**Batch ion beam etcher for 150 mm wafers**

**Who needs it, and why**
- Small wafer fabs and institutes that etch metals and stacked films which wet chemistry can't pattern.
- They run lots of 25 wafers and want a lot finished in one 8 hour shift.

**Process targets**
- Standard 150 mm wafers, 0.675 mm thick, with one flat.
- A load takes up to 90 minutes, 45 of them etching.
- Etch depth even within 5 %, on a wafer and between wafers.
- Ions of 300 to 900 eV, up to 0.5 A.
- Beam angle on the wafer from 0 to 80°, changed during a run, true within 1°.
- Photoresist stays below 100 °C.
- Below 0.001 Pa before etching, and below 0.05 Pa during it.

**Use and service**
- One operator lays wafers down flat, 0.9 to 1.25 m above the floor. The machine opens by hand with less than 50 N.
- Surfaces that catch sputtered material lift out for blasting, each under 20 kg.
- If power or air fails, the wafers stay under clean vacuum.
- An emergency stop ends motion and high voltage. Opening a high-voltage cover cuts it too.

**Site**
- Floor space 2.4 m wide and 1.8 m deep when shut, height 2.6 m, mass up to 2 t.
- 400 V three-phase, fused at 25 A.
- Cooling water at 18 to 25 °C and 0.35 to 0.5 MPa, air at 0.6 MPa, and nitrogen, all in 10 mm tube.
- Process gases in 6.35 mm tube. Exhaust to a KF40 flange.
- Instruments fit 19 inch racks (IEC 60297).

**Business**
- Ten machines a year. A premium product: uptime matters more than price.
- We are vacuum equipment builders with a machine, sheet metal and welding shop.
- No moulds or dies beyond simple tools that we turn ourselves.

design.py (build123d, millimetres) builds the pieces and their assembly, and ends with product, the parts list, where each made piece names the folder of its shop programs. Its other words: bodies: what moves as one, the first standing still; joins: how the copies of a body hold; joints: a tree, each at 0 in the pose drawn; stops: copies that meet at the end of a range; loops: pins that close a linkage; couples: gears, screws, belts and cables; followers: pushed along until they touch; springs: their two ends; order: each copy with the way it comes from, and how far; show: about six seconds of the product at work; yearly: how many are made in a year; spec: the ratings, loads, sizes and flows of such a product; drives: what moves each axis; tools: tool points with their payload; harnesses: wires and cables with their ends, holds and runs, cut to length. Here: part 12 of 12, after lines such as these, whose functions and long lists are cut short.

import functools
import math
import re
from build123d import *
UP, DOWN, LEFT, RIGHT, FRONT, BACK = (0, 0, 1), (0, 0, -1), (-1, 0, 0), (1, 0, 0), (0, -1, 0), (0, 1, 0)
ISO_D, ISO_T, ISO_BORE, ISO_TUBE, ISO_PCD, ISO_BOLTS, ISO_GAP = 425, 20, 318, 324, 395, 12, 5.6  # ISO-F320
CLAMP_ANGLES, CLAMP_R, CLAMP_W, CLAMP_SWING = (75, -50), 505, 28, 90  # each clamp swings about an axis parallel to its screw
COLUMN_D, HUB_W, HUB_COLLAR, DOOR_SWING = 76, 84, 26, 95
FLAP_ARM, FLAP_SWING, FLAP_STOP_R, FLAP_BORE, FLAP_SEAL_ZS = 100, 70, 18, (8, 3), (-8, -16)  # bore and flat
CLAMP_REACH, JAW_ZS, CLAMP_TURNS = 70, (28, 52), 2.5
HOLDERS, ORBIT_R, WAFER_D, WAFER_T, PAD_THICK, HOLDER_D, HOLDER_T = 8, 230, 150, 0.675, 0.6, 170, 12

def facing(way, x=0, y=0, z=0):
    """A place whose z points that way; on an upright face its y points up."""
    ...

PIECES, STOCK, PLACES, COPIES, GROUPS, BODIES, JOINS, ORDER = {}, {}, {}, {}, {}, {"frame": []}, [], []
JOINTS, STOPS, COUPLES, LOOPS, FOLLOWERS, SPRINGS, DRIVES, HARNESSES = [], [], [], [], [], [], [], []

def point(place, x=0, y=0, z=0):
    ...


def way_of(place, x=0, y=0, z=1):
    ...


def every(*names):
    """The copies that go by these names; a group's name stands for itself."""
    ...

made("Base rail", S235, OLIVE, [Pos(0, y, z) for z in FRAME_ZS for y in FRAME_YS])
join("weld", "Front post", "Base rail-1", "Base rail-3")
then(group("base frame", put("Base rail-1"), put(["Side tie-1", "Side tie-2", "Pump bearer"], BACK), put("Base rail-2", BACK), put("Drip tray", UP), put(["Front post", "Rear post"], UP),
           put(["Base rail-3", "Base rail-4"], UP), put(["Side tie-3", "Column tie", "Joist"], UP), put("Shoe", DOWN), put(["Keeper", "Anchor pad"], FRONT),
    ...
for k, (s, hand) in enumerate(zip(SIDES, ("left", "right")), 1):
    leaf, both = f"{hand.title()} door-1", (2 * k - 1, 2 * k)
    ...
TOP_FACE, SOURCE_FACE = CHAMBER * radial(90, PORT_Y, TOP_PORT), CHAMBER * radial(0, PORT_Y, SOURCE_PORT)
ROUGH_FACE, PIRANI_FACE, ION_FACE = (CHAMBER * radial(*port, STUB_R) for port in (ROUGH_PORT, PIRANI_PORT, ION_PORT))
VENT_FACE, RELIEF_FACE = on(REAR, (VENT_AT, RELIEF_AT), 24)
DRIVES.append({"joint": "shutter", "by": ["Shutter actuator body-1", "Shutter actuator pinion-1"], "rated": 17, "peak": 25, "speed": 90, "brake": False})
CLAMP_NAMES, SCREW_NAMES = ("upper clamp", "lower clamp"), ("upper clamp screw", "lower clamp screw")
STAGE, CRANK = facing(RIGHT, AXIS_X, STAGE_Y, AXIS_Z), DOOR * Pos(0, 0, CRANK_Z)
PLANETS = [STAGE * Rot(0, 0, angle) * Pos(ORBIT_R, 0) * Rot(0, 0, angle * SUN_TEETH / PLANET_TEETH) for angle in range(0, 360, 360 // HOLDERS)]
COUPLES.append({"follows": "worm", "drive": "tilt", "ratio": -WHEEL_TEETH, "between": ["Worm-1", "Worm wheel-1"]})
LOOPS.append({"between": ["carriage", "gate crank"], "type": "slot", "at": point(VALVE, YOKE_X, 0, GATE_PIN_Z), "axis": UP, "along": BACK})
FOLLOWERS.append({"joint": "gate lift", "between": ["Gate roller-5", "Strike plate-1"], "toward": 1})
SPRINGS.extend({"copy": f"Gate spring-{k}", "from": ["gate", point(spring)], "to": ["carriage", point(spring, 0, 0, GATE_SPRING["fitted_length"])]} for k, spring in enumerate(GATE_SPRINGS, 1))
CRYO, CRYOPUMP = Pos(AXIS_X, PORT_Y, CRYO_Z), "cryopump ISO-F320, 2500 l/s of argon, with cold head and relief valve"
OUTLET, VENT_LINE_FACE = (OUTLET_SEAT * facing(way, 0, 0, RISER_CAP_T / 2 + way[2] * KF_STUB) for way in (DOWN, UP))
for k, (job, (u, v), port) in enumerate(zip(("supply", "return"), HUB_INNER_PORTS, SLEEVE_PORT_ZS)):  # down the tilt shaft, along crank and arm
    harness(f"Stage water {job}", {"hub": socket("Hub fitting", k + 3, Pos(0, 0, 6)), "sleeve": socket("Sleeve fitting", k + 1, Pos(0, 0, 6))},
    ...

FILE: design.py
# Supplies: 400 V three-phase, 17 A, from the inlet through the main breaker to the breakers of control, vane pump, helium compressor and source.
# G1 gives 24 V 20 A through the fuses X2, G2 48 V 5 A; the stop button drops the contactors K1 to K3 and the pilot valves through the safety relay K4.
# Tilt motor (48 V, drive U1), rotation motor (24 V 6 A, drive U2), leak probe (A1) and tilt sensors (J8): Door cables, Door drives, Tilt sensors.
# Vane pump (2.2 kW, K3) and the base fan with it: Pump cable, Fan cable. Cold head, from the compressor: Cold head.
# Cathode (15 V 20 A), discharge (40 V 6 A), beam (1000 V 0.6 A), accelerator and neutralizer (30 V 12 A), from the source supply (K2): Source cable.
# Pilot valves, water valve, gate, door and flow switches (J6, J7) and the shutter's end positions (A1): Valves and switches.
# Flow controllers (A4, A5), gas valve and can switch (J4): Gas box. Gauges and the cryopump's diode: Gauges. Stop button, key, switches, lamps and tower: Console.
product = {
    "name": "Batch ion beam etching system",
    "yearly": 10,
    "pieces": PIECES,
    "bodies": BODIES,
    "joins": JOINS,
    "joints": JOINTS,
    "stops": STOPS,
    "loops": LOOPS,
    "couples": COUPLES,
    "followers": FOLLOWERS,
    "springs": SPRINGS,
    "drives": DRIVES,
    "tools": [{"on": "Carrier-1", "at": point(STAGE), "payload_kg": 0.25}],  # eight wafers
    "harnesses": HARNESSES,
    "order": ORDER,
    "show": [
        {"move": {"gate valve": 180, "tilt": 45, "window flap": FLAP_SWING}, "seconds": 0.8},
        {"move": {"shutter": 90, "rotation": 180}, "seconds": 1},
        {"move": {"shutter": 0, "gate valve": 0, "tilt": 0, "window flap": 0, **dict.fromkeys(SCREW_NAMES, 360 * CLAMP_TURNS)}, "seconds": 0.8},
        {"move": dict.fromkeys(CLAMP_NAMES, CLAMP_SWING), "seconds": 0.4},
        {"move": {"door": DOOR_SWING}, "seconds": 1.4},
        {"move": {"tilt": 60, "rotation": 540}, "seconds": 2.4},
    ],
    "spec": {
        "size": [2085, None, 2350],
        "grams": 1650000,
        "volts": 400,
        "watts": 10000,  # with the helium compressor
        "wafer": WAFER_D,
        "rpm": 20,
        "mbar": 1e-6,
        "vacuum": ["Shell-1", "Chamber door-1", "Rear head-1", "Pump neck-1", "Source neck-1", "Source flange-1", "Valve floor-1", "Valve roof-1", "Valve wall-1"],
        "mates": [
            *([copy, name, point(face), way_of(face)] for copy, name, face in (
                ("Port flange-1", "ISO-F320 flange", TOP_FACE),
                ("Port flange-2", "ISO-F320 flange", SOURCE_FACE),
                ("Valve flange-1", "ISO-F320 flange", TOP_FACE * facing(DOWN, 0, 0, ISO_GAP)),
                ("Valve flange-2", "ISO-F320 flange", CRYO * Pos(0, 0, -ISO_GAP)),
                ("Source flange-1", "ISO-F320 flange", SOURCE_FACE * facing(DOWN, 0, 0, ISO_GAP)),
                ("KF40 stub-1", "KF40 flange", ROUGH_FACE),
                (every("Outlet flange")[1], "KF40 flange", VENT_LINE_FACE),
                ("KF25 stub-1", "KF25 flange", PIRANI_FACE),
                ("KF25 stub-2", "KF25 flange", ION_FACE),
                ("KF25 stub-3", "KF25 flange", VENT_FACE),
                ("KF25 stub-4", "KF25 flange", RELIEF_FACE),
                ("Wafer holder-1", "wafer pocket 150", PLANETS[0] * Pos(0, 0, PAD_THICK)),
            )),
        ],
    },
}
